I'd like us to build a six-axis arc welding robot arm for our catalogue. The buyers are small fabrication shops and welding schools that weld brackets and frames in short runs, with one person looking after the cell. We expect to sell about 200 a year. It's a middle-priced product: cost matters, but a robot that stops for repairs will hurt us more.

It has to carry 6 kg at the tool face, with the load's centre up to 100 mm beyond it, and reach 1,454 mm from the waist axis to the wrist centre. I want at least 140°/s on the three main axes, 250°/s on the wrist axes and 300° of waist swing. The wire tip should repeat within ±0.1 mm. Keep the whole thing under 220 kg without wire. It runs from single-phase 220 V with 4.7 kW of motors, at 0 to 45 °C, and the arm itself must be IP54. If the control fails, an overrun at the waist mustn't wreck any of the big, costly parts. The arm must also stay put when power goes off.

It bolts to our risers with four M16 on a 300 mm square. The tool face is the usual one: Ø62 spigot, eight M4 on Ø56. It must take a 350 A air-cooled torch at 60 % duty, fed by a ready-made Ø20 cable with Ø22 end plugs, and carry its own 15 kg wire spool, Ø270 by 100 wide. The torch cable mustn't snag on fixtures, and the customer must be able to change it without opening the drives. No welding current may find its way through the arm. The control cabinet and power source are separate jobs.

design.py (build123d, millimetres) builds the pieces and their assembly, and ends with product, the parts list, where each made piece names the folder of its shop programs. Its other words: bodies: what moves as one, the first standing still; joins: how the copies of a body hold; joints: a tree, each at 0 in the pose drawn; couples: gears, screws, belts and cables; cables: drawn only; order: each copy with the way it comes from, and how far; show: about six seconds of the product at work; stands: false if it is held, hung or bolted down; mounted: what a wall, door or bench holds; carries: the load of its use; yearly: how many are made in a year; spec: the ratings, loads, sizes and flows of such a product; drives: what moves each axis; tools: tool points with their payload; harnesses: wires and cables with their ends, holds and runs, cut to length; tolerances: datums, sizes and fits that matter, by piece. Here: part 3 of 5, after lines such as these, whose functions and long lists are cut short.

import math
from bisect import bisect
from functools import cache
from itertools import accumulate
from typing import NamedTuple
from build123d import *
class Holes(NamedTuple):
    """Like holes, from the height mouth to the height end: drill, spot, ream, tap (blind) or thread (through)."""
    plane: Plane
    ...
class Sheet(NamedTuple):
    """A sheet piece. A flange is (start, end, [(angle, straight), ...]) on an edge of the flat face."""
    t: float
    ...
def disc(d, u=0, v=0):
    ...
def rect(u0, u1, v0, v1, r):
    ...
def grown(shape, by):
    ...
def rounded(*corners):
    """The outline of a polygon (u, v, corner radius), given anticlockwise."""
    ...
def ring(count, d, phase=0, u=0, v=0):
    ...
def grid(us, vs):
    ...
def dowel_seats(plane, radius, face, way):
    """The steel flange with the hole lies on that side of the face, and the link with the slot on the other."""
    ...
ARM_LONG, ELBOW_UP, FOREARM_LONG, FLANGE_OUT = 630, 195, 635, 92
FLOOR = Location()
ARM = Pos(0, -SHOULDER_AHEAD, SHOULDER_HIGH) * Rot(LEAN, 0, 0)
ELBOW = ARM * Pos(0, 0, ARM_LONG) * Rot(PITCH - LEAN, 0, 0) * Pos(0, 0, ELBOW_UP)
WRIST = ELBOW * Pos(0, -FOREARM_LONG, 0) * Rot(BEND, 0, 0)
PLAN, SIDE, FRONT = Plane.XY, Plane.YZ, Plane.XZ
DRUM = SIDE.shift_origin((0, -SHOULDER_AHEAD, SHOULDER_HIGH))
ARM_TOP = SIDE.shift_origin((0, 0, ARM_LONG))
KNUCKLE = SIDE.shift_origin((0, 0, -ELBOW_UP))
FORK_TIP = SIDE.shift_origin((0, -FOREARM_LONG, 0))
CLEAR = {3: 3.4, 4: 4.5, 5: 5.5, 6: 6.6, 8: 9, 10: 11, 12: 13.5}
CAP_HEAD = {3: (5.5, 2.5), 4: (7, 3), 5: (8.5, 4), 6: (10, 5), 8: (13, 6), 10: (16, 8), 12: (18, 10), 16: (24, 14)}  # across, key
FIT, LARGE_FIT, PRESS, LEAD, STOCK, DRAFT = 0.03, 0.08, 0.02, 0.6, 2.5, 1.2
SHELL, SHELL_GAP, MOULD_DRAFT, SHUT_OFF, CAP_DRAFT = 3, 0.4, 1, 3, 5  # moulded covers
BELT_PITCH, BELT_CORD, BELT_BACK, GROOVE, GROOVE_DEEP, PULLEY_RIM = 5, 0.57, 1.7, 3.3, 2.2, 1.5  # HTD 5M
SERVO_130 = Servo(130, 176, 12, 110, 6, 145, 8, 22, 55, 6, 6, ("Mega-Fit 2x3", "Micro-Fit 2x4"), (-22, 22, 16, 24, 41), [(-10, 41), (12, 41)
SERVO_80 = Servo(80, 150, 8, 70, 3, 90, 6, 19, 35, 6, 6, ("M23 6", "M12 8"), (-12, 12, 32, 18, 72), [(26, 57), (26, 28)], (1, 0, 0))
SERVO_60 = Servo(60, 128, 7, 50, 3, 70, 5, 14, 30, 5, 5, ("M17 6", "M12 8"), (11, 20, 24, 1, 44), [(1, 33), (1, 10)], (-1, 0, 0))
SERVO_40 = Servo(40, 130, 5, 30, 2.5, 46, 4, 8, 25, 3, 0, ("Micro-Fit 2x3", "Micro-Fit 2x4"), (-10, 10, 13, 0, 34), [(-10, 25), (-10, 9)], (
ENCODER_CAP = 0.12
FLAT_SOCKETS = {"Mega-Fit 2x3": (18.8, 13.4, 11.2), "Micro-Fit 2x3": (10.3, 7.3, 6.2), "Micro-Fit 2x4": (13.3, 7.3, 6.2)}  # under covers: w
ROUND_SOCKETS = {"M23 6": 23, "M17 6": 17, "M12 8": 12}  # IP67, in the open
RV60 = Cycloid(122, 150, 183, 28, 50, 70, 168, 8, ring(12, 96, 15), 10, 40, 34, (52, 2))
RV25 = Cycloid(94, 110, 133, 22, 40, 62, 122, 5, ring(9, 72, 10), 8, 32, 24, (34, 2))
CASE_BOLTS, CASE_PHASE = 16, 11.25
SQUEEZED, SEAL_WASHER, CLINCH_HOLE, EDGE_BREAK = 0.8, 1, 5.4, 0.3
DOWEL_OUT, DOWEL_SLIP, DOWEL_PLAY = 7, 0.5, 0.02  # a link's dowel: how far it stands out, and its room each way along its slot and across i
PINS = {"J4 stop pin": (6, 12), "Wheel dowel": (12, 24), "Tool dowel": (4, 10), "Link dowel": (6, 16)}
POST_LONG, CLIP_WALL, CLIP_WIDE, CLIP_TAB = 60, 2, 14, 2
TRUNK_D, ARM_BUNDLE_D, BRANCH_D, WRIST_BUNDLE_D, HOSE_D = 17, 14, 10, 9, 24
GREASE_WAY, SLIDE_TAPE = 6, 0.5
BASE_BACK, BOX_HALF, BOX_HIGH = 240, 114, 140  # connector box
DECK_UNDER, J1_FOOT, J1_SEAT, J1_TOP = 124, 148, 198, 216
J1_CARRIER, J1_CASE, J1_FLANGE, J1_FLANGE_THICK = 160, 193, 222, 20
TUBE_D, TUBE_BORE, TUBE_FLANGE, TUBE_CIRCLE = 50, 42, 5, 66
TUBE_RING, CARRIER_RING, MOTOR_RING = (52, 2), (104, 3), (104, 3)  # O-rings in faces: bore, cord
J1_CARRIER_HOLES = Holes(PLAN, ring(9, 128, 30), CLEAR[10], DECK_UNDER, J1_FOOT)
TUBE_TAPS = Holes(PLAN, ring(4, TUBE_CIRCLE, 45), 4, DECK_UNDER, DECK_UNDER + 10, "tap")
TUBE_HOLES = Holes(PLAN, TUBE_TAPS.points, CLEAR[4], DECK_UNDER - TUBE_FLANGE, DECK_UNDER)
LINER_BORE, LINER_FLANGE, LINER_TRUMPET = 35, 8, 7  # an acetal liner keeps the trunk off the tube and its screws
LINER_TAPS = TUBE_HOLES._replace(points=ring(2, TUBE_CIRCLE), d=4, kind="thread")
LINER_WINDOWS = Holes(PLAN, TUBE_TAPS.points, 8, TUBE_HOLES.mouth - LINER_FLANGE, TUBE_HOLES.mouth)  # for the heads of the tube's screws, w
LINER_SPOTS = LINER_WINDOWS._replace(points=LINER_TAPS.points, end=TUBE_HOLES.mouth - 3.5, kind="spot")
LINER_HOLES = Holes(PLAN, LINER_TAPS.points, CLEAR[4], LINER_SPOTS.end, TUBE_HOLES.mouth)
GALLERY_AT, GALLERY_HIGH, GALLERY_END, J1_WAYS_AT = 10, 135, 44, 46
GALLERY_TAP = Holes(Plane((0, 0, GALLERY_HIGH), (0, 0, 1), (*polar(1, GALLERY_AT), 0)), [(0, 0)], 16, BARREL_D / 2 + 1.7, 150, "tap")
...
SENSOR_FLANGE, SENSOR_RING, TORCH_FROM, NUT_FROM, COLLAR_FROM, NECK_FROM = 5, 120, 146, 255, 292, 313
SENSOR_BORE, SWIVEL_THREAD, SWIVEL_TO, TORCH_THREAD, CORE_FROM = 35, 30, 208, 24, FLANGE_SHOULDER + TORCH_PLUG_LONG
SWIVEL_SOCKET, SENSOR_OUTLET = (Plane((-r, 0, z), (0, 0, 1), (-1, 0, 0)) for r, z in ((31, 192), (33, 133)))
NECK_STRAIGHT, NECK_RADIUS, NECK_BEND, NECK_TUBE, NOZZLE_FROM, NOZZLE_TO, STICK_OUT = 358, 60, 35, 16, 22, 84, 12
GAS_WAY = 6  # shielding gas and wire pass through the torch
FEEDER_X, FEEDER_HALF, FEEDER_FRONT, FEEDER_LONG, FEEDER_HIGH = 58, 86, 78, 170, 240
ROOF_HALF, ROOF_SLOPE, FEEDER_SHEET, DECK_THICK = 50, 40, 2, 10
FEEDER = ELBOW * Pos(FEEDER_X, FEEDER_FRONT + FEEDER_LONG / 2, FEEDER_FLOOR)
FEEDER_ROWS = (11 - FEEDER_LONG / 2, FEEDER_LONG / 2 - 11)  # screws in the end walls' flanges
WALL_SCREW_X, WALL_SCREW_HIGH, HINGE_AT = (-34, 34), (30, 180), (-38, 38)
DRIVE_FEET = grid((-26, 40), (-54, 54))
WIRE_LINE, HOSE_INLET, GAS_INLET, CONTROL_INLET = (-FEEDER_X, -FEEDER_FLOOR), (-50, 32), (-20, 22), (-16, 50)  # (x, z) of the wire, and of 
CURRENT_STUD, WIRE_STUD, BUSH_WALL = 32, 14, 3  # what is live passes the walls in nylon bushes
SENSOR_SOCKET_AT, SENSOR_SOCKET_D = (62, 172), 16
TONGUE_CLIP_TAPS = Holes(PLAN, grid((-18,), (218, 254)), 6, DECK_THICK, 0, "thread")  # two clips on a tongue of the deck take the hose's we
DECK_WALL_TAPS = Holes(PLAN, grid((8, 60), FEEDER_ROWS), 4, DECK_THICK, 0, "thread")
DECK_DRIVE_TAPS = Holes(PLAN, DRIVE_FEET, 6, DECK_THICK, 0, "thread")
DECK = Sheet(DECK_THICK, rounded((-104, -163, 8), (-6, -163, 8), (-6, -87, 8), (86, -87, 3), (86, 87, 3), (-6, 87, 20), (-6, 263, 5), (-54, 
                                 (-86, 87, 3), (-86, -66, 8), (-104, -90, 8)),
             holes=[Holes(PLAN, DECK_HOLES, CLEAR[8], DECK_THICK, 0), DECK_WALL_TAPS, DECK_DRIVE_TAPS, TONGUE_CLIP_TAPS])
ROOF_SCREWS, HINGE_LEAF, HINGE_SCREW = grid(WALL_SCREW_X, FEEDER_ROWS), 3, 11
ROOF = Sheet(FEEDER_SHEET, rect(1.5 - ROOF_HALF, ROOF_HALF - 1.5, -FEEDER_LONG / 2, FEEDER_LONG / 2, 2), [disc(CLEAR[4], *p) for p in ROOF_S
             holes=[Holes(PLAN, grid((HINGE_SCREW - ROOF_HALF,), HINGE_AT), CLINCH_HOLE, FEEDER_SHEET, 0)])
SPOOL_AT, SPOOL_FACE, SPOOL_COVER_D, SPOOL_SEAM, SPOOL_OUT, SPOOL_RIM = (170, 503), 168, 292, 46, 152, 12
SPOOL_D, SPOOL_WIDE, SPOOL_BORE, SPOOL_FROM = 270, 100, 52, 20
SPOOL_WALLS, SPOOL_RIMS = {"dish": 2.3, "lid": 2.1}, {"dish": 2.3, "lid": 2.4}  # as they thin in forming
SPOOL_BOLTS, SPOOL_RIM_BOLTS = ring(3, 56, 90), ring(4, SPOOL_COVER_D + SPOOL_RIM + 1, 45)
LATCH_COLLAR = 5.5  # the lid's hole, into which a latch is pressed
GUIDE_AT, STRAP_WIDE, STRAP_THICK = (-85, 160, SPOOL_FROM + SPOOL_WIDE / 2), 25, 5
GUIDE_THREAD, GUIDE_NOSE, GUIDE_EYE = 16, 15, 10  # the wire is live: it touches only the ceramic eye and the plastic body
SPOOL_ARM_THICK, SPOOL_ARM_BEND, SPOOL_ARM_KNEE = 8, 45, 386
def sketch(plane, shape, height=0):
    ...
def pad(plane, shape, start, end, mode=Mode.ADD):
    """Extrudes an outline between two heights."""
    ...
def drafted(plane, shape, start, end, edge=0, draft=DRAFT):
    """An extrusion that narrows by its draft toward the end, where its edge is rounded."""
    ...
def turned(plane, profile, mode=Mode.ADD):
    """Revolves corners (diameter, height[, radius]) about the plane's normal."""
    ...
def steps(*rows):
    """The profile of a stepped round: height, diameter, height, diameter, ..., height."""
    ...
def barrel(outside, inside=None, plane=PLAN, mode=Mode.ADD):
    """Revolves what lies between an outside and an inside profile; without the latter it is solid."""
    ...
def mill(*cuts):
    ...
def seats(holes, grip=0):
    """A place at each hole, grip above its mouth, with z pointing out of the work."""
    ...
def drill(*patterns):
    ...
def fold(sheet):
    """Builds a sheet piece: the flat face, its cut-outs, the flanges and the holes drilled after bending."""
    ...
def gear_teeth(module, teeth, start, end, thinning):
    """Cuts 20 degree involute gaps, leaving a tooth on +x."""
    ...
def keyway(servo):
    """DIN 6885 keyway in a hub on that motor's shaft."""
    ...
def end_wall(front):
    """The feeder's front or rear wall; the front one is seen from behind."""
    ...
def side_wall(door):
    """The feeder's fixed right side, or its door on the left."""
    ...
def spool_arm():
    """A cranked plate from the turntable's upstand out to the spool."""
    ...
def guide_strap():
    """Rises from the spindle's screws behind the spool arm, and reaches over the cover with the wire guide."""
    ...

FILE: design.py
def sheet_piece(sheet):
    with BuildPart() as part:
        fold(sheet)
    return part.part


def make_connector_panel():
    return sheet_piece(PANEL)


def make_floor_plate():
    return sheet_piece(FLOOR_PLATE)


def make_floor_mat():
    return sheet_piece(FLOOR_MAT)


def make_battery_hatch():
    return sheet_piece(HATCH)


def make_hatch_gasket():
    return sheet_piece(HATCH_GASKET)


def make_hose_stay():
    return sheet_piece(HOSE_STAY)


def make_index_plate():
    return sheet_piece(INDEX_PLATE)


def make_harness_seal():
    return sheet_piece(HARNESS_SEAL)


def make_shoulder_bolt_ring():
    return sheet_piece(J2_BOLT_RING)


def make_elbow_bolt_ring():
    return sheet_piece(J3_BOLT_RING)


def make_guide_strap():
    return sheet_piece(guide_strap())


def make_cable_stay():
    return sheet_piece(STAY)


def make_nut_plate():
    return sheet_piece(NUT_PLATE)


def make_belt_lid():
    return sheet_piece(LID)


def make_motor_slide():
    return sheet_piece(SLIDE)


def make_feeder_deck():
    return sheet_piece(DECK)


def make_feeder_front():
    return sheet_piece(end_wall(True))


def make_feeder_back():
    return sheet_piece(end_wall(False))


def make_feeder_side():
    return sheet_piece(side_wall(False))


def make_feeder_door():
    return sheet_piece(side_wall(True))


def make_feeder_roof():
    return sheet_piece(ROOF)


def make_spool_arm():
    return sheet_piece(spool_arm())


def make_battery_board():
    return sheet_piece(Sheet(BOARD_THICK, rect(-BOARD_WIDE / 2, BOARD_WIDE / 2, -BOARD_HIGH / 2, BOARD_HIGH / 2, 0),
                             [disc(3.2, *p) for p in BOARD_HOLES] + [disc(2.6, *p) for p in HOLDER_PEGS]))


# ---------------------------------------------------------------- Turned pieces, gears and pulleys
def broken(profile, by):
    """The profile with a chamfer at each end: by is positive outside and negative in a bore."""
    (d0, h0), (d1, h1) = profile[0], profile[-1]
    return [(d0 - 2 * by, h0), (d0, h0 + abs(by)), *profile[1:-1], (d1, h1 - abs(by)), (d1 - 2 * by, h1)]


def blank(outside, inside, chamfer=0.4):
    return broken(steps(*outside), chamfer), broken(steps(*inside), -chamfer)


def pulley_d(pulley):
    return round(pulley.teeth * BELT_PITCH / math.pi - 2 * BELT_CORD, 2)


def pulley_blank(pulley):
    return blank((0, pulley_d(pulley), pulley.wide, round(pulley_d(pulley) + 4), pulley.wide + PULLEY_RIM, pulley.hub, pulley.length), (0, pulley.bore, pulley.length), 0.3)


TUBE_FOOT, LINER_TOP, RETAINER_TOP = DECK_UNDER - TUBE_FLANGE, PAD_TOP + 5, FLANGE_SHOULDER - 1
J4_RING_FOOT = J4_BEARING_AT + J4_BEARING[2] + 0.3  # the bearing floats: the reducer locates the shaft
J4_RING_TOP, IDLER_FROM, IDLER_TO = ELBOW_NOSE + J4_RING_THICK, TEETH_FROM - 1, TEETH_TO + 1
BLANKS = {  # outside and inside, as height, diameter, height, ...
    "cable tube": blank((TUBE_FOOT, 76, DECK_UNDER, TUBE_D - FIT, PAD_TOP + 2), (TUBE_FOOT, TUBE_BORE, PAD_TOP + 2), 1),
    "tube liner": (broken(steps(LINER_SPOTS.mouth, 80, TUBE_FOOT, TUBE_BORE - 0.5, LINER_TOP), 0.8),
                   [(LINER_BORE + 2 * LINER_TRUMPET, LINER_SPOTS.mouth), *steps(LINER_SPOTS.mouth + LINER_TRUMPET, LINER_BORE, LINER_TOP - 0.8), (LINER_BORE + 1.6, LINER_TOP)]),
    "waist wheel": blank((J1_WHEEL_AT, J1_MODULE * (J1_WHEEL + 2), J1_WHEEL_HOLES.mouth), (J1_WHEEL_AT, J1_WHEEL_BORE, J1_WHEEL_HOLES.mouth)),
    "waist pinion": blank((J1_PINION_FROM, J1_PINION_HUB, J1_PINION_TEETH, J1_MODULE * (J1_PINION + 2), J1_PINION_TO), (J1_PINION_FROM, SERVO_130.shaft, J1_PINION_TO)),
    "roll shaft": blank((J4_OUT - 3, J4_SPIGOT - FIT, J4_OUT, J4_SHAFT_D, J4_OUT + J4_SHAFT_FLANGE, J4_TUBE, J4_HEAD_FROM, J4_SHOULDER,
                         J4_BEARING_AT, J4_BEARING_SEAT, J4_BEARING_AT + J4_BEARING[2], J4_TRACK, J4_HEAD_TO), (J4_OUT - 3, J4_TUBE_BORE, J4_HEAD_TO), LEAD),
    "seal ring": blank((J4_RING_FOOT, J4_BEARING[1] - LARGE_FIT, ELBOW_NOSE, J4_RING_D, J4_RING_TOP),
                       (J4_RING_FOOT, 96, J4_RING_TOP - J4_SEAL[2], J4_SEAL[1], J4_RING_TOP), LEAD),
    "cable sleeve": blank((-SLEEVE_FLANGE, 60, 0, SLEEVE_D, J4_OUT), (-SLEEVE_FLANGE, SLEEVE_BORE, J4_OUT), 0.5),
    "twist wheel": blank((TEETH_FROM, J6_MODULE * (J6_WHEEL + 2), SPUR_TO, 43, J5_BEARING_AT - 0.2, WHEEL_SEAT, WRIST_OUT), (TEETH_FROM, WHEEL_BORE, WRIST_OUT)),
    "twist idler": blank((IDLER_FROM, IDLER_HUB, TEETH_FROM, J6_MODULE * (J6_IDLER + 2), SPUR_TO, IDLER_HUB, IDLER_TO), (IDLER_FROM, IDLER_BORE, IDLER_TO), 0.3),
    "crown gear": blank((RING_TOP + 2, CROWN_TUBE - FIT, CROWN_PITCH_AT - J6_MODULE, CROWN_OUT, J6_BEARING_AT - 2, CROWN_SHOULDER, J6_BEARING_AT - CROWN_SHIM, J6_BEARING[0] - FIT, CROWN_END),
                        (RING_TOP + 2, FLANGE_BORE, CROWN_END), LEAD),
    "tool flange": blank((CROWN_TAPS.mouth, J6_BEARING[0], RING_FACE, J6_SEAL[0], FLANGE_SHOULDER, FLANGE_SPIGOT - 0.02, FLANGE_OUT), (CROWN_TAPS.mouth, FLANGE_BORE, FLANGE_OUT), 0.3),
    "bearing retainer": blank((RING_FACE, RETAINER_D, RING_FACE + RETAINER_THICK, ADAPTER_D, RETAINER_TOP), (RING_FACE, 91, RING_FACE + 1, J6_SEAL[1], RETAINER_TOP)),
    "torch adapter": blank((ADAPTER_FROM, ADAPTER_D, ADAPTER_TO), (ADAPTER_FROM, FLANGE_SPIGOT, FLANGE_OUT, 40, ADAPTER_TO)),
}


def make_cable_tube():
    with BuildPart() as part:
        barrel(*BLANKS["cable tube"])
        drill(TUBE_HOLES, LINER_TAPS)
    return part.part


def make_tube_liner():
    with BuildPart() as part:
        barrel(*BLANKS["tube liner"])
        drill(LINER_WINDOWS, LINER_SPOTS, LINER_HOLES)
    return part.part


J1_PIN = [(J1_PIN_D - 2, -J1_PIN_SEAT), *steps(1 - J1_PIN_SEAT, J1_PIN_D - 0.05, J1_PIN_OUT - 3), *steps(J1_PIN_OUT, J1_NOSE_D, J1_PIN_OUT + J1_NOSE_LONG - 1), (J1_NOSE_D - 2, J1_PIN_OUT + J1_NOSE_LONG)]


def make_j1_stop_pin():
    with BuildPart() as part:
        barrel(J1_PIN)
    return part.part


def make_waist_wheel():
    with BuildPart() as part:
        barrel(*BLANKS["waist wheel"])
        drill(J1_WHEEL_HOLES)
        gear_teeth(J1_MODULE, J1_WHEEL, J1_WHEEL_AT, J1_WHEEL_HOLES.mouth, J1_THINNING)
    return part.part


def make_waist_pinion():
    with BuildPart() as part:
        barrel(*BLANKS["waist pinion"])
        pad(PLAN, keyway(SERVO_130), J1_PINION_FROM, J1_PINION_TO, Mode.SUBTRACT)
        gear_teeth(J1_MODULE, J1_PINION, J1_PINION_TEETH, J1_PINION_TO, J1_THINNING)
    return part.part


def make_roll_shaft():
    with BuildPart() as part:
        barrel(*BLANKS["roll shaft"])
        drill(J4_OUT_HOLES, J4_KEY_WAYS, J4_HEAD_TAPS, J4_WIRE_HOLE, J4_PIN_HOLE, J4_DOWEL.hole)
    return part.part


def make_seal_ring():
    with BuildPart() as part:
        barrel(*BLANKS["seal ring"])
        drill(J4_RING_SPOTS, J4_RING_HOLES)
        mill(J4_RING_GAP)
    return part.part


def make_cable_sleeve():
    with BuildPart() as part:
        barrel(*BLANKS["cable sleeve"])
        drill(SLEEVE_HOLES)
    return part.part


def groove(pulley):
    """One tooth space of a 5M pulley, on +x."""
    deepest = pulley_d(pulley) / 2 - GROOVE_DEEP + GROOVE / 2
    return [(deepest, 0, GROOVE / 2), (deepest + 2, 0, GROOVE / 2 + 0.2)]


def toothed(pulley):
    barrel(*pulley_blank(pulley))
    space = sketch(PLAN, groove(pulley)).face()
    extrude([Rot(0, 0, 360 * k / pulley.teeth) * space for k in range(pulley.teeth)], pulley.wide, dir=(0, 0, 1), mode=Mode.SUBTRACT)


def make_roll_motor_pulley():
    with BuildPart() as part:
        toothed(J4_SMALL)
        pad(PLAN, keyway(SERVO_60), 0, J4_SMALL.length, Mode.SUBTRACT)
    return part.part


J4_PULLEY_HOLES = Holes(PLAN, ring(6, 51), CLEAR[3], 0, J4_LARGE.length)


def make_roll_pulley():
    with BuildPart() as part:
        toothed(J4_LARGE)
        drill(J4_PULLEY_HOLES)
    return part.part


def make_wrist_pulley():
    with BuildPart() as part:
        toothed(WRIST_PULLEY)
        pad(PLAN, keyway(SERVO_40), 0, WRIST_PULLEY.length, Mode.SUBTRACT)
        drill(PULLEY_TAP)
    return part.part


def make_twist_wheel():
    with BuildPart() as part:
        barrel(*BLANKS["twist wheel"])
        drill(J6_WHEEL_SPOTS, J6_WHEEL_HOLES)
        gear_teeth(J6_MODULE, J6_WHEEL, TEETH_FROM, SPUR_TO, J6_THINNING)
    return part.part


def make_twist_idler():
    with BuildPart() as part:
        barrel(*BLANKS["twist idler"])
        gear_teeth(J6_MODULE, J6_IDLER, TEETH_FROM, SPUR_TO, J6_THINNING)
    return part.part


def make_idler_pin():
    """Tip and head turn in the wrist frame; the journal between them is eccentric, and its end stops on the slot's wall."""
    with BuildPart() as part:
        barrel([(IDLER_TIP - 1, IDLER_PIN_FROM), *steps(IDLER_PIN_FROM + 0.5, IDLER_TIP, SLOT_FROM)])
        pad(PLAN, disc(IDLER_JOURNAL, 0, -IDLER_THROW), SLOT_FROM, SLOT_TO)
        barrel([(IDLER_HEAD - 0.8, SLOT_TO), *steps(SLOT_TO + 0.4, IDLER_HEAD, IDLER_PIN_TO)])
        hexagon(IDLER_SOCKET, IDLER_PIN_FROM, IDLER_PIN_FROM + IDLER_KEY_DEEP, Mode.SUBTRACT)
        drill(IDLER_KEY_HOLE)
    return part.part


CROWN_RADII, CROWN_ROOT = [CROWN_IN / 2 - 0.5 + k * ((CROWN_OUT - CROWN_IN) / 2 + 1) / 6 for k in range(7)], 1.2 * J6_MODULE


def crown_gap(radius, depth):
    """Half the width of a tooth space of the crown gear, at that radius and depth under the pitch plane: the idler's envelope."""
    spread = radius / (J6_MODULE * J6_CROWN / 2)
    pitch, nominal = J6_MODULE * J6_IDLER / 2, math.radians(20)
    angle = math.acos(math.cos(nominal) / spread)
    tooth = pitch * spread * (math.pi / 2 / J6_IDLER + math.tan(nominal) - nominal - math.tan(angle) + angle)
    return tooth + (pitch * (spread - 1) - min(depth, J6_MODULE)) * math.tan(angle) + (J6_PLAY - J6_THINNING) / 2


def make_crown_gear():
    with BuildPart() as space:
        for radius in CROWN_RADII:
            flank = [(crown_gap(radius, depth), CROWN_PITCH_AT + depth) for depth in (-J6_MODULE - 0.05, J6_MODULE, CROWN_ROOT)]
            with BuildSketch(SIDE.offset(radius)):
                Polygon(*flank, *[(-u, v) for u, v in flank[::-1]], align=None)
        loft()
    with BuildPart() as part:
        barrel(*BLANKS["crown gear"])
        barrel(steps(RING_TOP, CROWN_IN, CROWN_WEB), steps(RING_TOP, CROWN_NECK, CROWN_WEB), mode=Mode.SUBTRACT)
        drill(CROWN_HOLES)
        with PolarLocations(0, J6_CROWN, 180 / J6_CROWN):
            add(space.part, mode=Mode.SUBTRACT)
    return part.part


def make_tool_flange():
    with BuildPart() as part:
        barrel(*BLANKS["tool flange"])
        drill(CROWN_TAPS, TOOL_TAPS, TOOL_PIN)
    return part.part


def make_bearing_retainer():
    with BuildPart() as part:
        barrel(*BLANKS["bearing retainer"])
        drill(RETAINER_HOLES)
        mill(RETAINER_ZERO)
    return part.part


def make_torch_adapter():
    with BuildPart() as part:
        barrel(*BLANKS["torch adapter"])
        drill(ADAPTER_SPOTS, ADAPTER_HOLES, ADAPTER_PIN, SENSOR_TAPS)
        mill(ADAPTER_ZERO)
    return part.part


# ---------------------------------------------------------------- Bought pieces
def round_piece(outside, inside=None):
    with BuildPart() as part:
        barrel(steps(*outside), inside and steps(*inside))
    return part.part


def hexagon(across, start, end, mode=Mode.ADD):
    pad(PLAN, [(*p, 0) for p in ring(6, across / math.cos(math.radians(30)))], start, end, mode)


@cache
def make_screw(standard, d, length):
    across, key = CAP_HEAD[d]
    with BuildPart() as part:
        if standard == "ISO4762":
            barrel([(d, -length), (d, 0), (across, 0), (across, 0.9 * d), (0.9 * across, d)])
            hexagon(key, 0.45 * d, d, Mode.SUBTRACT)
        elif standard == "TAPPING":
            barrel([(0.2 * d, -length), (d, 0.8 * d - length), (d, 0), (1.9 * d, 0), (1.9 * d, 0.48 * d), (1.28 * d, 0.83 * d)])
            hexagon(0.62 * d, 0.3 * d, d, Mode.SUBTRACT)
        elif standard == "DIN464":
            barrel(steps(-length, d, 0, 2 * d, 1.5 * d, 4 * d, 2.4 * d))
        elif standard == "ISO4026":
            barrel(steps(-length, d, 0))
            hexagon(d / 2, -d / 2, 0, Mode.SUBTRACT)
        else:
            barrel([(d, -length), (d, 0), (1.9 * d, 0), (1.9 * d, 0.1 * d), (1.6 * d, 0.3 * d), (0.8 * d, 0.55 * d)])
            hexagon(0.62 * d, 0.15 * d, d, Mode.SUBTRACT)
    return part.part


def make_latch():
    """A push latch: it stays in the lid, and its plunger spreads it behind the dish."""
    grip = sum(SPOOL_RIMS.values())
    with BuildPart() as part:
        barrel([(3.6, -grip - 3), (CLEAR[4] + 0.8, -grip - 0.1), *steps(-grip - 0.1, CLEAR[4] - 0.1, 0.2 - SPOOL_RIMS["lid"], LATCH_COLLAR + 0.06, 0, 9, 1.5, 5, 5, 10, 7)])
    return part.part


def make_wire_guide():
    """An insulating body, with a seat for the eye in its nose and a collet that grips the conduit."""
    with BuildPart() as part:
        barrel(steps(-GUIDE_NOSE, GUIDE_THREAD, 0, 17, 26))
        hexagon(21, 0, 8)
        barrel(steps(-GUIDE_NOSE, GUIDE_EYE, 8 - GUIDE_NOSE, 3, 10, 7, 26), mode=Mode.SUBTRACT)
    return part.part


def make_guide_eye():
    with BuildPart() as part:
        barrel(steps(-2, 13, 0, GUIDE_EYE + 0.06, 8), [(10, -2), (5.5, 1), (3, 4), (2, 7), (2, 8)], PLAN.offset(-GUIDE_NOSE))
    return part.part


def make_bush(stud):
    """A flanged bush that snaps into a wall of the feeder."""
    hole, behind = stud + 2 * BUSH_WALL, -FEEDER_SHEET - 0.2
    with BuildPart() as part:
        barrel([(hole - 1, -9), (hole + 0.8, behind), *steps(behind, hole - 0.2, 0, hole + 6, 3)], steps(-9, stud + 1, 3))
    return part.part


def make_sensor_socket():
    with BuildPart() as part:
        barrel(steps(-10, SENSOR_SOCKET_D, 0, 12, 13))
        hexagon(19, 0, 3)
        pad(PLAN, disc(9), 12, 13, Mode.SUBTRACT)
    return part.part


def make_lock_nut():
    with BuildPart() as part:
        hexagon(10, 0, 5.2)
        barrel([(9.4, 5.2), (8, 7)])
        pad(PLAN, disc(6), 0, 7, Mode.SUBTRACT)
    return part.part


def make_socket_nut():
    with BuildPart() as part:
        hexagon(19, -FEEDER_SHEET - 3, -FEEDER_SHEET)
        pad(PLAN, disc(SENSOR_SOCKET_D), -10, 0, Mode.SUBTRACT)
    return part.part


def make_room_tape():
    """It lies on the round part of the coil room's wall, from the duct's floor to its roof."""
    start, end = ROOM_TAPE
    with BuildPart() as part:
        revolve(sketch(Plane.XZ.rotated((0, 0, -90)), rect(COIL_ROOM / 2 - SLIDE_TAPE, COIL_ROOM / 2 - 0.02, start, end, 0)), Axis.Z, 205)
    return part.part

def make_earth_bar():
    with BuildPart() as part:
        pad(PLAN, rect(-43, 43, -5, 5, 1), 0, EARTH_BAR_FOOT)
        pad(PLAN, rect(-30, 30, -5, 5, 1), 0, EARTH_BAR_HIGH)
        drill(Holes(PLAN, [(u - EARTH_BAR_AT[0], 0) for u, _ in EARTH_TAPS.points], CLEAR[5], EARTH_BAR_FOOT, 0),
              Holes(PLAN, [(EARTH_PITCH * (k - (EARTH_WAYS - 1) / 2), 0) for k in range(EARTH_WAYS)], 4, EARTH_BAR_HIGH, EARTH_BAR_FOOT))
    return part.part


def make_pin(d, length):
    with BuildPart() as part:
        barrel(broken(steps(0, d, length), d / 10))
    return part.part


def make_diamond_pin(d, length, head):
    """Its head bears along x only: it clocks the tool, and leaves the centring to the spigot."""
    with BuildPart() as part:
        add(make_pin(d, length))
        for side in (-1, 1):
            pad(PLAN, rect(-d, d, (side - 0.8) * d, (side + 0.8) * d, 0.5), 0, head, Mode.SUBTRACT)
    return part.part


def make_post(d, length):
    """A hexagon spacer with a stud below and a thread on top."""
    with BuildPart() as part:
        hexagon(CAP_HEAD[d][0], 0, length)
        barrel(steps(-d - 2, d, 0))
        barrel(steps(length - 2 * d, d, length), mode=Mode.SUBTRACT)
    return part.part


def make_clip(d):
    """A rubber-lined P-clip (DIN 3016) round the x axis."""
    outer = d / 2 + CLIP_WALL
    with BuildPart() as part:
        pad(SIDE, disc(2 * outer - 0.2), -CLIP_WIDE / 2, CLIP_WIDE / 2)
        pad(PLAN, rect(-CLIP_WIDE / 2, CLIP_WIDE / 2, 0, d / 2 + 17, 2), -outer, CLIP_TAB - outer)
        pad(SIDE, disc(d), -CLIP_WIDE, CLIP_WIDE, Mode.SUBTRACT)
        drill(Holes(PLAN, [(0, d / 2 + 10)], CLEAR[6], CLIP_TAB - outer, -outer))
    return part.part


def make_bearing(bore, outside, wide):
    middle = (bore + outside) / 2
    race = lambda gap: (0, middle - 1 + gap, wide / 3 - gap / 4, middle + 1 + gap, 2 * wide / 3 + gap / 4, middle - 1 + gap, wide)
    return round_piece(race(0), (0, bore, wide)), round_piece((0, outside, wide), race(0.1))


def make_seal(shaft, outside, wide):
    """A radial lip seal (DIN 3760)."""
    rim = (outside - shaft) / 4
    with BuildPart() as part:
        turned(PLAN, [(outside, 0), (outside, wide), (shaft + 0.6, wide), (shaft, wide / 2), (shaft, wide / 4), (shaft + rim, wide / 4),
                      (shaft + rim, 0.7 * wide), (outside - rim, 0.7 * wide), (outside - rim, 0)])
    return part.part


def make_o_ring(bore, cord):
    with BuildPart() as part:
        Torus((bore + cord) / 2, cord / 2)
    return part.part


def make_belt(small, large, motor_at, wide):
    path = [(0, 0, pulley_d(large) / 2), (*motor_at, pulley_d(small) / 2)]
    with BuildPart() as part:  # its teeth are left off
        pad(PLAN, grown(path, BELT_BACK), 0, wide)
        pad(PLAN, path, 0, wide, Mode.SUBTRACT)
    return part.part


def servo_sockets(servo):
    """The mouths of the power and the encoder socket; z points out and x along the row."""
    row = (1, 0, 0) if servo.facing[2] else (0, 0, 1)
    return [Plane((x, (servo.frame + servo.block[2]) / 2, z - servo.length), row, servo.facing) for x, z in servo.mouths]


def make_servo(servo):
    """Case and stator; the flange lies on z = 0."""
    half, back, rotor = servo.frame / 2, -servo.length * (1 - ENCODER_CAP), 0.55 * servo.frame + 1
    nook = servo.circle / 8 ** 0.5 - CAP_HEAD[servo.screw][0] / 2 - 0.5
    corner = [(half, nook, 1), (nook, nook, 3), (nook, half, 1)]
    with BuildPart() as part:
        pad(PLAN, rect(-half, half, -half, half, 0.1 * servo.frame), -servo.flange, 0)
        pad(PLAN, rounded(*[(*tuple(Vector(x, y).rotate(Axis.Z, 90 * k))[:2], r) for k in range(4) for x, y, r in corner]), back, -servo.flange)
        barrel(steps(0, servo.pilot - FIT, servo.pilot_high))
        add(drafted(PLAN, disc(0.84 * servo.frame), back, -servo.length, edge=0.08 * servo.frame))
        x0, x1, high, start, end = servo.block
        pad(PLAN, rect(x0, x1, 0.7 * half, half + high, 1), start - servo.length, end - servo.length)
        for mouth, plug in zip(servo_sockets(servo), servo.plugs):
            if plug in ROUND_SOCKETS:
                d = ROUND_SOCKETS[plug]
                pad(mouth, disc(d), -16, 0)
                pad(mouth, disc(d - 3), -1, 0, Mode.SUBTRACT)
            else:
                wide, high, deep = FLAT_SOCKETS[plug]
                pad(mouth, rect(-wide / 2, wide / 2, -high / 2, high / 2, 0), -deep, 0, Mode.SUBTRACT)
        barrel(steps(3 - servo.length, rotor, -servo.flange - 3.9, servo.shaft + 3.1, servo.pilot_high), mode=Mode.SUBTRACT)
        drill(Holes(PLAN, ring(4, servo.circle, 45), CLEAR[servo.screw], 0, -servo.flange))
    return part.part


def shaft_key(servo):
    return rect(0, servo.shaft / 2 + servo.key / 2 - 0.5, -servo.key / 2, servo.key / 2, 0)


def make_rotor(servo):
    """Encoder disc, brake disc, magnet drum and the keyed shaft."""
    d, rotor, back, shoulder = servo.shaft, 0.55 * servo.frame, -servo.length, servo.pilot_high + 1
    with BuildPart() as part:
        barrel(steps(back + 6, 0.8 * rotor, back + 8, d, 0.8 * back, rotor, 0.76 * back, d + 3, 0.64 * back, rotor, -servo.flange - 4, d + 3, shoulder, d - 0.01, servo.shaft_long))
        pad(PLAN, shaft_key(servo), shoulder + 3, servo.shaft_long - 2)
        if servo.end_screw:
            barrel(steps(servo.shaft_long - 18, servo.end_screw, servo.shaft_long), mode=Mode.SUBTRACT)
    return part.part


def make_cycloid_case(unit):
    with BuildPart() as part:
        barrel(steps(7, unit.case, unit.flange_from, unit.flange, unit.seat, unit.case - LARGE_FIT, unit.seat + 8, unit.case - 5, unit.seat + 12, unit.case - LARGE_FIT, unit.length),
               steps(7, unit.output + 0.1, 15.95, unit.output + 6.1, unit.length - 7.95, unit.output + 0.1, unit.length))
        drill(Holes(PLAN, ring(CASE_BOLTS, unit.case_circle, CASE_PHASE), CLEAR[unit.case_screw], unit.flange_from, unit.seat))
    return part.part


def output_taps(unit):
    return Holes(PLAN, unit.bolts, unit.bolt, 0, 18)


def crank_ways(d, start, end):  # grease crosses a cycloidal reducer through its three crank bearings, which are drawn as plain holes
    return Holes(PLAN, ring(3, d, 70), GREASE_WAY, start, end)


def make_cycloid_output(unit):
    with BuildPart() as part:
        barrel(steps(0, unit.output - 2 * FIT, 16, unit.output + 6, unit.length - 8, unit.output, unit.length))
        barrel(steps(8, unit.sleeve - 13, unit.length - 20, unit.sleeve + 8, unit.length), mode=Mode.SUBTRACT)
        drill(output_taps(unit), dowel_seats(PLAN, unit.dowel_at, 0, 1).hole, crank_ways(unit.sleeve - 5, 0, unit.length))
    return part.part


def make_input_gear(unit, servo, output):
    """The reducer's own input gear, on the motor's shaft."""
    start, end, floor = servo.pilot_high + 1, MOTOR_FACE - output - 10, servo.shaft_long + 1
    with BuildPart() as part:
        barrel(steps(start, unit.sleeve, floor + 4, unit.sleeve - 14, end), steps(start, servo.shaft, floor, CLEAR[6], floor + 3, 11, end))
        pad(PLAN, keyway(servo), start, floor, Mode.SUBTRACT)
    return part.part


J1_CARRIER_TAPS = Holes(PLAN, J1_CARRIER_HOLES.points, 10, J1_FOOT, J1_FOOT + 20)
J1_CENTRE_TAPS = Holes(PLAN, J1_WHEEL_HOLES.points, 5, J1_WHEEL_AT, J1_WHEEL_AT - 9)
J4_OUTPUT_TAPS = Holes(PLAN, J4_BOLTS, 5, J4_OUT, J4_OUT - 12)
J4_PULLEY_AT = J4_BELT_AT + J4_LARGE.wide
J4_INPUT_TAPS = Holes(PLAN, J4_PULLEY_HOLES.points, 3, J4_PULLEY_AT, J4_PULLEY_AT + 8)
WAVE_TAPS = Holes(PLAN, WAVE_BOLTS, 5, 0, 12)
WAVE_SEAT, WAVE_END = DRIVE_SEAT - WRIST_OUT, WRIST_BELT_AT - WRIST_OUT - 2


def make_waist_case():
    with BuildPart() as part:
        barrel(steps(J1_FOOT + 8, J1_CASE, J1_SEAT - J1_FLANGE_THICK, J1_FLANGE, J1_SEAT, J1_CASE - LARGE_FIT, J1_RING_AT - 2, J1_CASE - 5, J1_RING_AT + 2, J1_CASE - LARGE_FIT, J1_TOP),
               steps(J1_FOOT + 8, J1_CARRIER + 0.1, J1_FOOT + 15.95, J1_CARRIER + 10.1, J1_TOP - 7.95, J1_CARRIER + 0.1, J1_TOP))
        drill(Holes(PLAN, J1_CASE_TAPS.points, CLEAR[8], J1_SEAT - J1_FLANGE_THICK, J1_SEAT))
    return part.part


def make_waist_carrier():
    with BuildPart() as part:
        barrel(steps(J1_FOOT, J1_CARRIER - LARGE_FIT, J1_FOOT + 16, J1_CARRIER + 10, J1_TOP - 8, J1_CARRIER, J1_TOP), steps(J1_FOOT, 66, 200, 72, J1_TOP - J1_BEARING[2], J1_BEARING[1], J1_TOP))
        drill(J1_CARRIER_TAPS, J1_DOWEL.hole, crank_ways(2 * J1_WAYS_AT, J1_FOOT, J1_TOP))
    return part.part


def make_waist_centre():
    low, high = J1_TOP - J1_BEARING[2], J1_BEARING_AT + J1_BEARING[2]
    with BuildPart() as part:
        barrel(steps(low, J1_BEARING[0] + PRESS / 2, J1_TOP, J1_WHEEL_BORE, J1_CENTRE_TAPS.end, 96, J1_WHEEL_AT, J1_WHEEL_BORE - FIT, J1_BEARING_AT, J1_BEARING[0] + PRESS / 2, high),
               steps(low, TUBE_D + 3, high))
        drill(J1_CENTRE_TAPS)
    return part.part


def make_roll_case():
    with BuildPart() as part:
        barrel(steps(J4_FLANGE_FROM, J4_FLANGE - 2 * FIT, J4_SEAT, J4_CASE, J4_OUT - 4), steps(J4_FLANGE_FROM, 48.1, 59.95, 62.1, 72, 84.1, 92.05, 80.1, J4_OUT - 4))
        drill(Holes(PLAN, J4_CASE_TAPS.points, CLEAR[4], J4_FLANGE_FROM, J4_SEAT))
    return part.part


def make_roll_output():
    with BuildPart() as part:
        barrel(steps(72.05, 84, 92, 80, J4_OUT), steps(72.05, 62.2, 84.05, J4_BORE, J4_OUT - 4, J4_SPIGOT, J4_OUT))
        drill(J4_OUTPUT_TAPS)
    return part.part


def make_roll_input():
    with BuildPart() as part:
        barrel(steps(J4_PULLEY_AT - 8, J4_LARGE.bore - FIT, J4_PULLEY_AT, 60, J4_INPUT_TAPS.end, 48, 60, 62, 84), steps(J4_PULLEY_AT - 8, J4_BORE, 84))
        drill(J4_INPUT_TAPS)
    return part.part


def make_wave_case():
    with BuildPart() as part:
        barrel(steps(5, WAVE_CASE - FIT, WAVE_SEAT, WAVE_FLANGE, WAVE_SEAT + WAVE_FLANGE_THICK, 58, WAVE_END), steps(5, WAVE_OUTPUT + 0.1, 8.95, 52.1, 24.05, 12.1, WAVE_END))
        drill(Holes(PLAN, WAVE_CASE_BOLTS, CLEAR[4], WAVE_SEAT, WAVE_SEAT + WAVE_FLANGE_THICK))
    return part.part


def make_wave_output():
    with BuildPart() as part:
        barrel(steps(0, WAVE_OUTPUT - FIT, 9, 52, 24))
        barrel(steps(14.95, 41.2, 24), mode=Mode.SUBTRACT)
        barrel(steps(0, PINS["Wheel dowel"][0] + PRESS, 9), mode=Mode.SUBTRACT)
        drill(WAVE_TAPS)
    return part.part


def make_wave_input():
    d, end = WRIST_PULLEY.bore, WRIST_BELT_AT - WRIST_OUT + WRIST_PULLEY.length
    with BuildPart() as part:
        barrel(steps(15, 41, 24, 12, WAVE_END + 2, d - 0.01, end))
        pad(PLAN, shaft_key(SERVO_40), WAVE_END + 4, end - 1)
    return part.part


def make_socket():
    """A size 16B heavy-duty bulkhead housing with its insert and locking pegs."""
    with BuildPart() as part:
        pad(PLAN, rect(-57, 57, -21.5, 21.5, 4), 0, 4)
        pad(PLAN, rect(-45, 45, -20, 20, 4), 4, 28)
        pad(PLAN, rect(-42, 42, -17, 17, 2), 18, 28, Mode.SUBTRACT)
        pad(PLAN, rect(-39, 39, -15, 15, 2), -14, 24)
        for side in (-1, 1):
            pad(SIDE, disc(7, 0, 18), side * 44, side * 50)
        drill(Holes(PLAN, SOCKET_SCREWS, CLEAR[4], 4, 0))
    return part.part


def make_feed_drive():
    """A four-roll wire drive with its gear motor, gas valve, torch socket and the inlets for current, gas and control."""
    (x, z), back = WIRE_LINE, FEEDER_LONG / 2
    with BuildPart() as part:
        pad(PLAN, rect(-52, 50, -62, 62, 6), 0, 6)
        pad(SIDE, rect(-52, 52, 5, z + 44, 4), x + 7, x + 18)
        pad(SIDE, rect(-36, 36, 40, z + 36, 8), x + 18, 36)
        pad(PLAN, disc(68, 0, 0), z + 36, 214)
        for centre in grid((-20, 20), (z - 15.5, z + 15.5)):
            pad(SIDE, disc(30, *centre), x - 6, x + 7)
        for y in (-42, 42):
            pad(PLAN, disc(14, x + 4, y), z + 22, z + 70)
        pad(FRONT, disc(CURRENT_STUD, x, z), 40, back + 22)
        pad(FRONT, disc(WIRE_STUD, x + 0.01, z), -back - 16, -40)
        pad(SIDE, rect(40, 52, z - 5, z + 5, 1), x, x + 8)
        pad(FRONT, disc(CURRENT_STUD, *HOSE_INLET), -back - 40, -40)
        pad(FRONT, rect(-52, 0, 3, 64, 2), -66, -60)
        pad(FRONT, disc(10, *GAS_INLET), -back - 24, -60)
        pad(FRONT, disc(17, *CONTROL_INLET), -back - 14, -60)
        pad(FRONT, disc(PLUG_NOSE, x, z), back + 21 - PLUG_NOSE_LONG, back + 22, Mode.SUBTRACT)
        pad(PLAN, rect(10, 48, -24, 24, 4), 6, 34)
        drill(Holes(PLAN, DRIVE_FEET, CLEAR[6], 6, 0))
    return part.part


def make_hinge():
    with BuildPart() as part:
        pad(FRONT, disc(8, -1.5, 4.2), -12, 12)
        for plane, u in ((PLAN, HINGE_SCREW), (Plane(Rot(0, -ROOF_SLOPE, 0)), -HINGE_SCREW)):
            pad(plane, rect(min(0, 1.55 * u), max(0, 1.55 * u), -12, 12, 2), 0, HINGE_LEAF)
            drill(Holes(plane, [(u, 0)], CLEAR[4], HINGE_LEAF, 0))
    return part.part


def make_sensor():
    """The collision sensor's flange and bellows."""
    face = ADAPTER_TO + SENSOR_FLANGE
    with BuildPart() as part:
        barrel(steps(ADAPTER_TO - 4, 40 - FIT, ADAPTER_TO, ADAPTER_D, face, 62, face + 3, 70, face + 6, 62, face + 8, 70, face + 11, 62, SENSOR_RING), steps(ADAPTER_TO - 4, SENSOR_BORE, SENSOR_RING))
        drill(Holes(PLAN, SENSOR_TAPS.points, CLEAR[5], face, ADAPTER_TO))
    return part.part


def make_sensor_ring():
    with BuildPart() as part:
        barrel(broken(steps(SENSOR_RING, 66, TORCH_FROM), 2), steps(SENSOR_RING, SENSOR_BORE, TORCH_FROM - 16, SWIVEL_THREAD, TORCH_FROM))
    return part.part


def make_torch_plug():
    """An end of the torch cable: an insulated collar with spanner flats, and a threaded nose."""
    tip = -TORCH_PLUG_LONG - PLUG_NOSE_LONG
    with BuildPart() as part:
        barrel(broken(steps(tip, PLUG_NOSE, -TORCH_PLUG_LONG, TORCH_PLUG_D, 0), 0.8), steps(tip, GAS_WAY, 0))
        pad(PLAN, rect(-9.5, 9.5, -12, 12, 0), tip, 0, Mode.INTERSECT)
    return part.part


def swivel_drum(play):
    return 20 + play, 150 - play / 2, 30 + play, 190 + play / 2, 12 + play, 194 + play / 2


def make_swivel_core():
    with BuildPart() as part:
        barrel(steps(CORE_FROM, 26, SENSOR_RING + 2, *swivel_drum(0)), steps(CORE_FROM, PLUG_NOSE, CORE_FROM + PLUG_NOSE_LONG + 1, GAS_WAY, swivel_drum(0)[-1]))
        for side in (-1, 1):
            pad(PLAN, rect(14 * side - 3, 14 * side + 3, -9, 9, 0), CORE_FROM, CORE_FROM + 10, Mode.SUBTRACT)
    return part.part


def make_swivel_case():
    with BuildPart() as part:
        barrel(steps(TORCH_FROM - 14, SWIVEL_THREAD, TORCH_FROM, 42, 163, 38, 166, 48, 204, 34, SWIVEL_TO), steps(TORCH_FROM - 14, *swivel_drum(0.1), GAS_WAY, SWIVEL_TO - 12, TORCH_THREAD, SWIVEL_TO))
        pad(SWIVEL_SOCKET, disc(8), -9, 0)
        pad(SWIVEL_SOCKET, disc(5), -1, 0, Mode.SUBTRACT)
    return part.part


def make_torch_body():
    with BuildPart() as part:
        barrel(steps(SWIVEL_TO - 11, TORCH_THREAD, SWIVEL_TO) + [(40, SWIVEL_TO), (38, 236), (30, 246), (30, NUT_FROM)], steps(SWIVEL_TO - 11, GAS_WAY, NUT_FROM))
        pad(SIDE, disc(14, 0, 228), 10, 27)
    return part.part


def make_blow_tube():
    with BuildPart() as part:
        with BuildLine(FRONT) as path:
            FilletPolyline((23, 235), (23, 240), (27, 262), (23, 300), (14, 300), radius=6)
        sweep(sketch(PLAN, disc(8, 23, 0), 235), path.line)
    return part.part


def make_torch_neck():
    with BuildPart() as part:
        with BuildLine(SIDE) as path:
            straight = Line((0, NECK_FROM), (0, NECK_STRAIGHT))
            bend = JernArc(straight @ 1, (0, 1), NECK_RADIUS, NECK_BEND)
            PolarLine(bend @ 1, NOZZLE_FROM, 90 + NECK_BEND)
        sweep(sketch(PLAN, disc(NECK_TUBE), NECK_FROM) - sketch(PLAN, disc(GAS_WAY), NECK_FROM), path.line)
    return part.part


def make_nozzle():
    with BuildPart() as part:
        barrel([(21, NOZZLE_FROM), (21, NOZZLE_TO - 20), (16, NOZZLE_TO)], [(14, NOZZLE_FROM), (17, NOZZLE_TO - 20), (13, NOZZLE_TO)])
    return part.part


def make_contact_tip():
    """The gas diffuser, the tip and the wire's end."""
    with BuildPart() as part:
        barrel(steps(NOZZLE_FROM, 11, NOZZLE_TO - 28, 8, NOZZLE_TO - 1, 1.2, NOZZLE_TO + STICK_OUT))
        pad(PLAN, disc(GAS_WAY), NOZZLE_FROM, NOZZLE_TO - 32, Mode.SUBTRACT)
        for plane in (SIDE, FRONT):
            pad(plane, disc(3, 0, NOZZLE_TO - 36), -6, 6, Mode.SUBTRACT)
    return part.part


SPINDLE_TAPS = Holes(PLAN, SPOOL_BOLTS, 8, SPOOL_WALLS["dish"], 13)
SPOOL_TO = SPOOL_FROM + SPOOL_WIDE


def make_spindle():
    with BuildPart() as part:
        barrel(steps(SPINDLE_TAPS.mouth, 76, SPINDLE_TAPS.end, 20, SPOOL_TO, 30, SPOOL_TO + 14))
        drill(SPINDLE_TAPS)
    return part.part


O_RINGS = {"J1": (J1_CASE - 5, 3), "J2": (RV60.case - 5, 3), "J3": (RV25.case - 5, 3), "Tube": TUBE_RING, "Carrier": CARRIER_RING, "Motor": MOTOR_RING,
           "Shoulder": RV60.face_ring, "Elbow": RV25.face_ring}

# ---------------------------------------------------------------- Places
OVER = Rot(180, 0, 0)
ROLL, TWIST, ACROSS = ELBOW * FRONT.location, WRIST * FRONT.location, WRIST * SIDE.location
PANEL_AT = FRONT.offset(-BASE_BACK - PANEL_THICK).location
BOARD_PLACE = PANEL_AT * Pos(*BOARD_AT, PANEL_THICK + BOARD_POST)
STAY_AT = Pos(0, STAY_FACE, PAD_TOP) * FRONT.location
CENTRE_GEAR = Rot(0, 0, 90)
J2_CASE, J2_OUTPUT = DRUM.offset(J2_OUT).location, ARM * SIDE.offset(J2_OUT).location
J3_CASE, J3_OUTPUT = ELBOW * KNUCKLE.offset(J3_OUT).location, ARM * ARM_TOP.offset(J3_OUT).location
MOTORS = {
    "J1": (SERVO_130, Pos(0, J1_MOTOR_BACK, PAD_TOP) * OVER),
    "J2": (SERVO_130, Plane(DRUM.offset(MOTOR_FACE).origin, (0, 0, 1), (-1, 0, 0)).location),
    "J3": (SERVO_80, ELBOW * Plane(KNUCKLE.offset(MOTOR_FACE).origin, (0, -1, 0), (-1, 0, 0)).location),
    "J4": (SERVO_60, ROLL * Pos(*J4_MOTOR_AT, ELBOW_BACK) * OVER),
    **{axis: (SERVO_40, ELBOW * Plane((side * DRIVE_SEAT, WRIST_MOTOR_Y[side], WRIST_MOTOR_UP), (0, -side, 0), (side, 0, 0)).location) for axis, side in (("J5", -1), ("J6", 1))},
}
MOTOR_AT = {axis: place for axis, (_, place) in MOTORS.items()}
SHAFT_END = {axis: place * Pos(0, 0, servo.shaft_long + 1) for axis, (servo, place) in MOTORS.items()}
NUT_PLATE_AT = ROLL * Pos(*J4_MOTOR_AT, WING_FLOOR - NUT_PLATE.t)
LID_AT = ROLL * Pos(0, 0, WING_BACK - WING_LID)
CHEEKS = {"J5": -1, "J6": 1}
WAVE = {axis: Plane((side * WRIST_OUT, 0, 0), (0, 1, 0), (side, 0, 0)).location for axis, side in CHEEKS.items()}
WAVE_AT = {axis: ELBOW * Pos(0, -FOREARM_LONG, 0) * place for axis, place in WAVE.items()}
DRIVING = {axis: MOTOR_AT[axis] * Pos(0, 0, WRIST_BELT_AT + WRIST_PULLEY.wide - DRIVE_SEAT) * OVER for axis in CHEEKS}
DRIVEN = {axis: WAVE_AT[axis] * Pos(0, 0, WRIST_BELT_AT - WRIST_OUT) for axis in CHEEKS}
BELT_AT = {axis: ELBOW * FORK_TIP.offset(side * (WRIST_BELT_AT + WRIST_PULLEY.wide / 2) - WRIST_BELT_WIDE / 2).location for axis, side in CHEEKS.items()}
IDLER = ACROSS * Pos(-IDLER_AT, 0, 0)
DECK_AT, ROOF_AT = FEEDER * Pos(0, 0, -DECK_THICK), FEEDER * Pos(0, 0, FEEDER_HIGH - FEEDER_SHEET)
WALL_AT = {name: FEEDER * Plane((x, y, 0), (y, -x, 0), (-x, -y, 0)).location
           for name, x, y in (("front", 0, -FEEDER_LONG / 2), ("back", 0, FEEDER_LONG / 2), ("side", FEEDER_HALF, 0), ("door", -FEEDER_HALF, 0))}
CLINCHED = {"Feeder front": (WALL_AT["front"], end_wall(True)), "Feeder back": (WALL_AT["back"], end_wall(False)), "Feeder door": (WALL_AT["door"], side_wall(True)), "Feeder roof": (ROOF_AT, ROOF)}
CLINCH_NUTS = [(name, frame * seat) for name, (frame, sheet) in CLINCHED.items() for holes in sheet.holes if holes.d == CLINCH_HOLE
               for seat in seats(holes._replace(mouth=holes.end, end=holes.mouth))]
SPOOL = SIDE.location * Pos(*SPOOL_AT, SPOOL_FACE)
STRAP_AT = SPOOL * Pos(0, 0, -SPOOL_ARM_THICK - STRAP_THICK)
GUIDE = STRAP_AT * seats(guide_strap().holes[0])[0]
FEEDER_OUT, TORCH_IN = FEEDER * FRONT.location * Pos(*WIRE_LINE, FEEDER_LONG / 2 + 22 + TORCH_PLUG_LONG), TWIST * Pos(0, 0, FLANGE_SHOULDER) * OVER
FEEDER_FACES = [FEEDER * FRONT.offset(side * FEEDER_LONG / 2).location for side in (1, -1)]
BUSH_AT = [FEEDER_FACES[0] * Pos(*WIRE_LINE), *(FEEDER_FACES[1] * Pos(*at) * OVER for at in (HOSE_INLET, WIRE_LINE))]
SENSOR_SOCKET = FEEDER_FACES[0] * Pos(*SENSOR_SOCKET_AT)
EARTH_BAR = PANEL_AT * Pos(*EARTH_BAR_AT, PANEL_THICK)
GROMMET_AT = ELBOW * SIDE.location * Pos(*OUTLET_AT, DUCT_RIGHT - 1 - GROMMET_LONG)
BUFFERS = [frame * seats(tap)[0] for frame, taps in ((FLOOR, J2_BUFFER_TAPS), (ELBOW, J3_BUFFER_TAPS)) for tap in taps]
DOWELS = [frame * seats(dowel.hole, DOWEL_OUT)[0] * OVER for frame, dowel in ((FLOOR, J1_DOWEL), (ARM, J2_DOWEL), (ARM, J3_DOWEL), (ROLL, J4_DOWEL))]
SEALS_AT = [Pos(-HOOD_HALF, STAY_FACE + CLIP_WALL + ARM_BUNDLE_D / 2, PAD_TOP) * Rot(0, MOULD_DRAFT, 0) * SIDE.location * Pos(0, ARM_HOLD[1] - PAD_TOP, -HARNESS_SEAL.t),
            ELBOW * Pos(DUCT_LEFT, DUCT_HOLD[0], DUCT[0][1] - DUCT_NECK.shape[0][2] - SHELL_GAP - SHELL) * Rot(0, MOULD_DRAFT + 180, 0)
            * Pos(DUCT_SPIGOT_LONG + DUCT_POST + CLIP_WALL + ARM_BUNDLE_D / 2, 0, 0)]


def clipped(seat, d, heading):
    """The place of a P-clip whose screw stands on that seat."""
    return seat * Rot(0, 0, heading) * Pos(0, -d / 2 - 10, d / 2 + CLIP_WALL)


CLIP_SEATS = {  # body, seat of the screw, bundle, heading
    "base": ("base", seats(BASE_POST_TAP, POST_LONG)[0], TRUNK_D, -90),
    "waist": ("turntable", STAY_AT * seats(STAY_CLIP_TAPS)[0], TRUNK_D, 90),
    "hood": ("turntable", STAY_AT * seats(STAY_CLIP_TAPS)[1], ARM_BUNDLE_D, 0),
    "shoulder": ("upper arm", ARM * seats(J2_CLIP_TAP, POST_LONG)[0], ARM_BUNDLE_D, 180 - J2_CLIP[1]),
    "elbow": ("upper arm", ARM * seats(J3_CLIP_TAP, POST_LONG)[0], ARM_BUNDLE_D, -J3_CLIP[1]),
    "duct": ("elbow", ELBOW * seats(DUCT_CLIP_TAPS, DUCT_POST)[0], ARM_BUNDLE_D, -90),
    "wrist": ("elbow", ELBOW * seats(DUCT_CLIP_TAPS, DUCT_POST)[1], WRIST_BUNDLE_D, -90),
    "hose low": ("upper arm", ARM * seats(HOSE_TAPS)[0], HOSE_D, -90),
    "hose high": ("upper arm", ARM * seats(HOSE_TAPS)[1], HOSE_D, -90),
    "hose stay": ("turntable", HOSE_STAY_PLANE.location * seats(HOSE_STAY_CLIP_TAP)[0], HOSE_D, 90),
    **{name: ("elbow", DECK_AT * seat, HOSE_D, -90) for name, seat in zip(("fan", "tongue"), seats(TONGUE_CLIP_TAPS))},
}
COIL_CLIP_SEAT = ROLL * Pos(*COIL_CLIP_HOLE.points[0], COIL_CLIP_HOLE.end)
CLIP_AT = {name: clipped(*rest) for name, (_, *rest) in CLIP_SEATS.items()} | {"coil": clipped(COIL_CLIP_SEAT, WRIST_BUNDLE_D, 180)}


class Screws(NamedTuple):
    standard: str
    d: int
    length: int
    places: list
    bodies: list


def screws(body, frame, holes, grip, length, standard="ISO4762"):
    """Screws through a grip into tapped holes: one pattern or several."""
    patterns = [holes] if isinstance(holes, Holes) else holes
    places = [frame * seat for pattern in patterns for seat in seats(pattern, grip)]
    return Screws(standard, patterns[0].d, length, places, [body] * len(places))


def shaft_tap(servo):
    return Holes(PLAN, [(0, 0)], servo.end_screw, servo.shaft_long, servo.shaft_long - 18)


# Every screw and spacer in metal gets medium thread lock, one that passes through ABS a nylon patch, and every plug thread sealant
SCREWS = {
    "J1 carrier screw": screws("base", FLOOR, J1_CARRIER_TAPS, J1_FOOT - DECK_UNDER, 40),
    "Tube screw": screws("base", FLOOR, TUBE_TAPS, TUBE_FLANGE, 12),

    "Liner screw": screws("base", FLOOR, LINER_TAPS, LINER_TAPS.mouth - LINER_SPOTS.end, 8),
    "J1 inlet plug": screws("base", FLOOR, GALLERY_TAP, -0.5, 12, "ISO4026"),
    "Base plug": screws("base", FLOOR, BASE_FIXTURE_HOLES, 0, 10, "ISO4026"),
    "Floor plate screw": screws("base", FLOOR, FLOOR_PLATE_TAPS, FLOOR_PLATE.t + FLOOR_MAT.t, 10, "ISO7380"),
    "Panel screw": screws("base", FLOOR, PANEL_TAPS, PANEL_THICK, 16),
    "Socket screw": screws("base", PANEL_AT, SOCKET_TAPS, 4, 10),
    "Earth screw": screws("base", PANEL_AT, EARTH_TAPS, EARTH_BAR_FOOT + EARTH_WASHER, 8),
    "Hatch screw": screws("base", PANEL_AT, HATCH_TAPS, HATCH.t + HATCH_GASKET.t, 8, "ISO7380"),
    "Board screw": screws("base", BOARD_PLACE, Holes(PLAN, BOARD_HOLES, 3, 0, -6), BOARD_THICK, 6),
    "J1 case screw": screws("turntable", FLOOR, J1_CASE_TAPS, J1_FLANGE_THICK, 30),
    "J1 wheel screw": screws("J1 centre gear", CENTRE_GEAR, J1_CENTRE_TAPS, J1_WHEEL_WIDE, 25),
    "J1 motor screw": screws("turntable", FLOOR, J1_MOTOR_TAPS, SERVO_130.flange, 25),
    **{f"{axis} shaft screw, thread lock": screws(f"{axis} rotor", place, shaft_tap(servo), 4 + SEAL_WASHER * (axis in ("J2", "J3")), 20) for axis, (servo, place) in MOTORS.items() if servo.end_screw},
    "J1 grease plug": screws("turntable", FLOOR, J1_GREASE_TAP, -1, 10, "ISO4026"),
    "Fixture hole plug": screws("turntable", FLOOR, TURN_FIXTURE_HOLES, -1, 10, "ISO4026"),
    "J2 grease plug": screws("turntable", FLOOR, J2_GREASE_TAP, -0.5, 10, "ISO4026"),
    "Zero gauge stud": screws("turntable", FLOOR, MARK_TAPS, INDEX_PLATE.t, 8),
    "Hose stay screw": screws("turntable", FLOOR, HOSE_STAY_TAPS, STAY_THICK, 20),
    "Stay screw": screws("turntable", FLOOR, STAY_TAPS, STAY.t, 16),
    "Hood screw": screws("turntable", FLOOR, HOOD_TAPS, SHELL, 10, "ISO7380"),
    "J2 case screw": screws("turntable", FLOOR, J2_CASE_TAPS, RV60.seat - RV60.flange_from, 35),
    "J2 motor screw": screws("turntable", FLOOR, J2_MOTOR_TAPS, SERVO_130.flange, 25),
    "Motor cap screw": screws("turntable", FLOOR, J2_CAP_TAPS, (CAP_D - DRUM_SPIGOT) / 2 + 0.03, 10, "ISO7380"),
    "Spool arm screw": screws("turntable", FLOOR, SPOOL_TAPS, SPOOL_ARM_THICK, 25),
    "Spindle screw": screws("turntable", SPOOL, SPINDLE_TAPS, STRAP_THICK + SPOOL_ARM_THICK + SPINDLE_TAPS.mouth, 25),
    "J2 output screw": screws("upper arm", J2_OUTPUT, output_taps(RV60), J2_PLATE + BOLT_RING, 40),
    "J3 output screw": screws("upper arm", J3_OUTPUT, output_taps(RV25), J3_PLATE + BOLT_RING, 35),
    **{f"{axis} inlet plug": screws("upper arm", ARM, tap, 0, 10, "ISO4026") for axis, tap in (("J2", J2_INLET), ("J3", J3_INLET))},
    "Arm earth screw": screws("upper arm", ARM, ARM_EARTH_TAP, EARTH_WASHER, 10),
    "Arm cap screw": screws("upper arm", ARM, [SHOULDER_CAP_TAPS, ELBOW_CAP_TAPS], POST_LONG + CAP_FLOOR + CAP_WASHER, 16),
    "Clip screw": Screws("ISO4762", 6, 10, [seat * Pos(0, 0, CLIP_TAB) for _, seat, *_ in CLIP_SEATS.values()], [body for body, *_ in CLIP_SEATS.values()]),
    "Coil clip screw": screws("elbow", ELBOW, COIL_CLIP_HOLE._replace(d=6), 0, 20, "ISO7380"),
    "J3 case screw": screws("elbow", ELBOW, J3_CASE_TAPS, RV25.seat - RV25.flange_from, 30),
    "J3 motor screw": screws("elbow", ELBOW, J3_MOTOR_TAPS, SERVO_80.flange, 20),
    "J3 grease plug": screws("elbow", ELBOW, J3_GREASE_TAP, -0.5, 10, "ISO4026"),
    "J4 case screw": screws("elbow", ELBOW, J4_CASE_TAPS, J4_SEAT - J4_FLANGE_FROM, 25),
    "J4 stop screw, thread lock": screws("elbow", ELBOW, J4_STOP_TAP, 1.6, 25, "ISO4026"),
    "Seal ring screw": screws("elbow", ELBOW, J4_RING_TAPS, J4_RING_SPOTS.end - ELBOW_NOSE, 12),
    "Belt housing screw": screws("elbow", ELBOW, WING_TAPS, ELBOW_BACK - WING_FLOOR, 16),
    "J4 motor screw": screws("elbow", NUT_PLATE_AT, NUT_PLATE_TAPS, ELBOW_BACK - WING_FLOOR + SERVO_60.flange, 20),
    "Tension screw, thread lock": screws("elbow", ELBOW, JACK_HOLE._replace(d=4), 0, 25),
    "J4 pulley screw": screws("J4 input", ROLL, J4_INPUT_TAPS, J4_LARGE.length, 25),
    "Belt lid screw": screws("elbow", ELBOW, LID_TAPS, WING_LID, 10, "ISO7380"),
    "Sleeve screw": screws("elbow", LID_AT, SLEEVE_TAPS, SLEEVE_FLANGE, 8),
    "Motor cover screw": screws("elbow", ELBOW, J4_COVER_TAPS, SHELL, 10, "ISO7380"),
    "Cable cover screw": screws("elbow", ELBOW, DUCT_TAPS, SHELL + SHELL_GAP - 0.06, 10, "ISO7380"),
    "Deck screw": screws("elbow", ELBOW, SHELF_TAPS, DECK_THICK, 25),
    "Feed drive screw": screws("elbow", DECK_AT, DECK_DRIVE_TAPS, 6, 16),
    "Wall screw": screws("elbow", DECK_AT, DECK_WALL_TAPS, FEEDER_SHEET, 10, "ISO7380"),
    "Roof screw": screws("elbow", ROOF_AT, Holes(PLAN, ROOF_SCREWS, 4, 0, -2), FEEDER_SHEET, 6, "ISO7380"),
    "Side screw": screws("elbow", WALL_AT["side"], Holes(PLAN, grid(FEEDER_ROWS, WALL_SCREW_HIGH), 4, 0, 4), 0, 6, "ISO7380"),
    "Door screw": screws("elbow", WALL_AT["door"], Holes(PLAN, grid(FEEDER_ROWS, WALL_SCREW_HIGH[:1]), 4, 0, 4), 0, 8, "DIN464"),
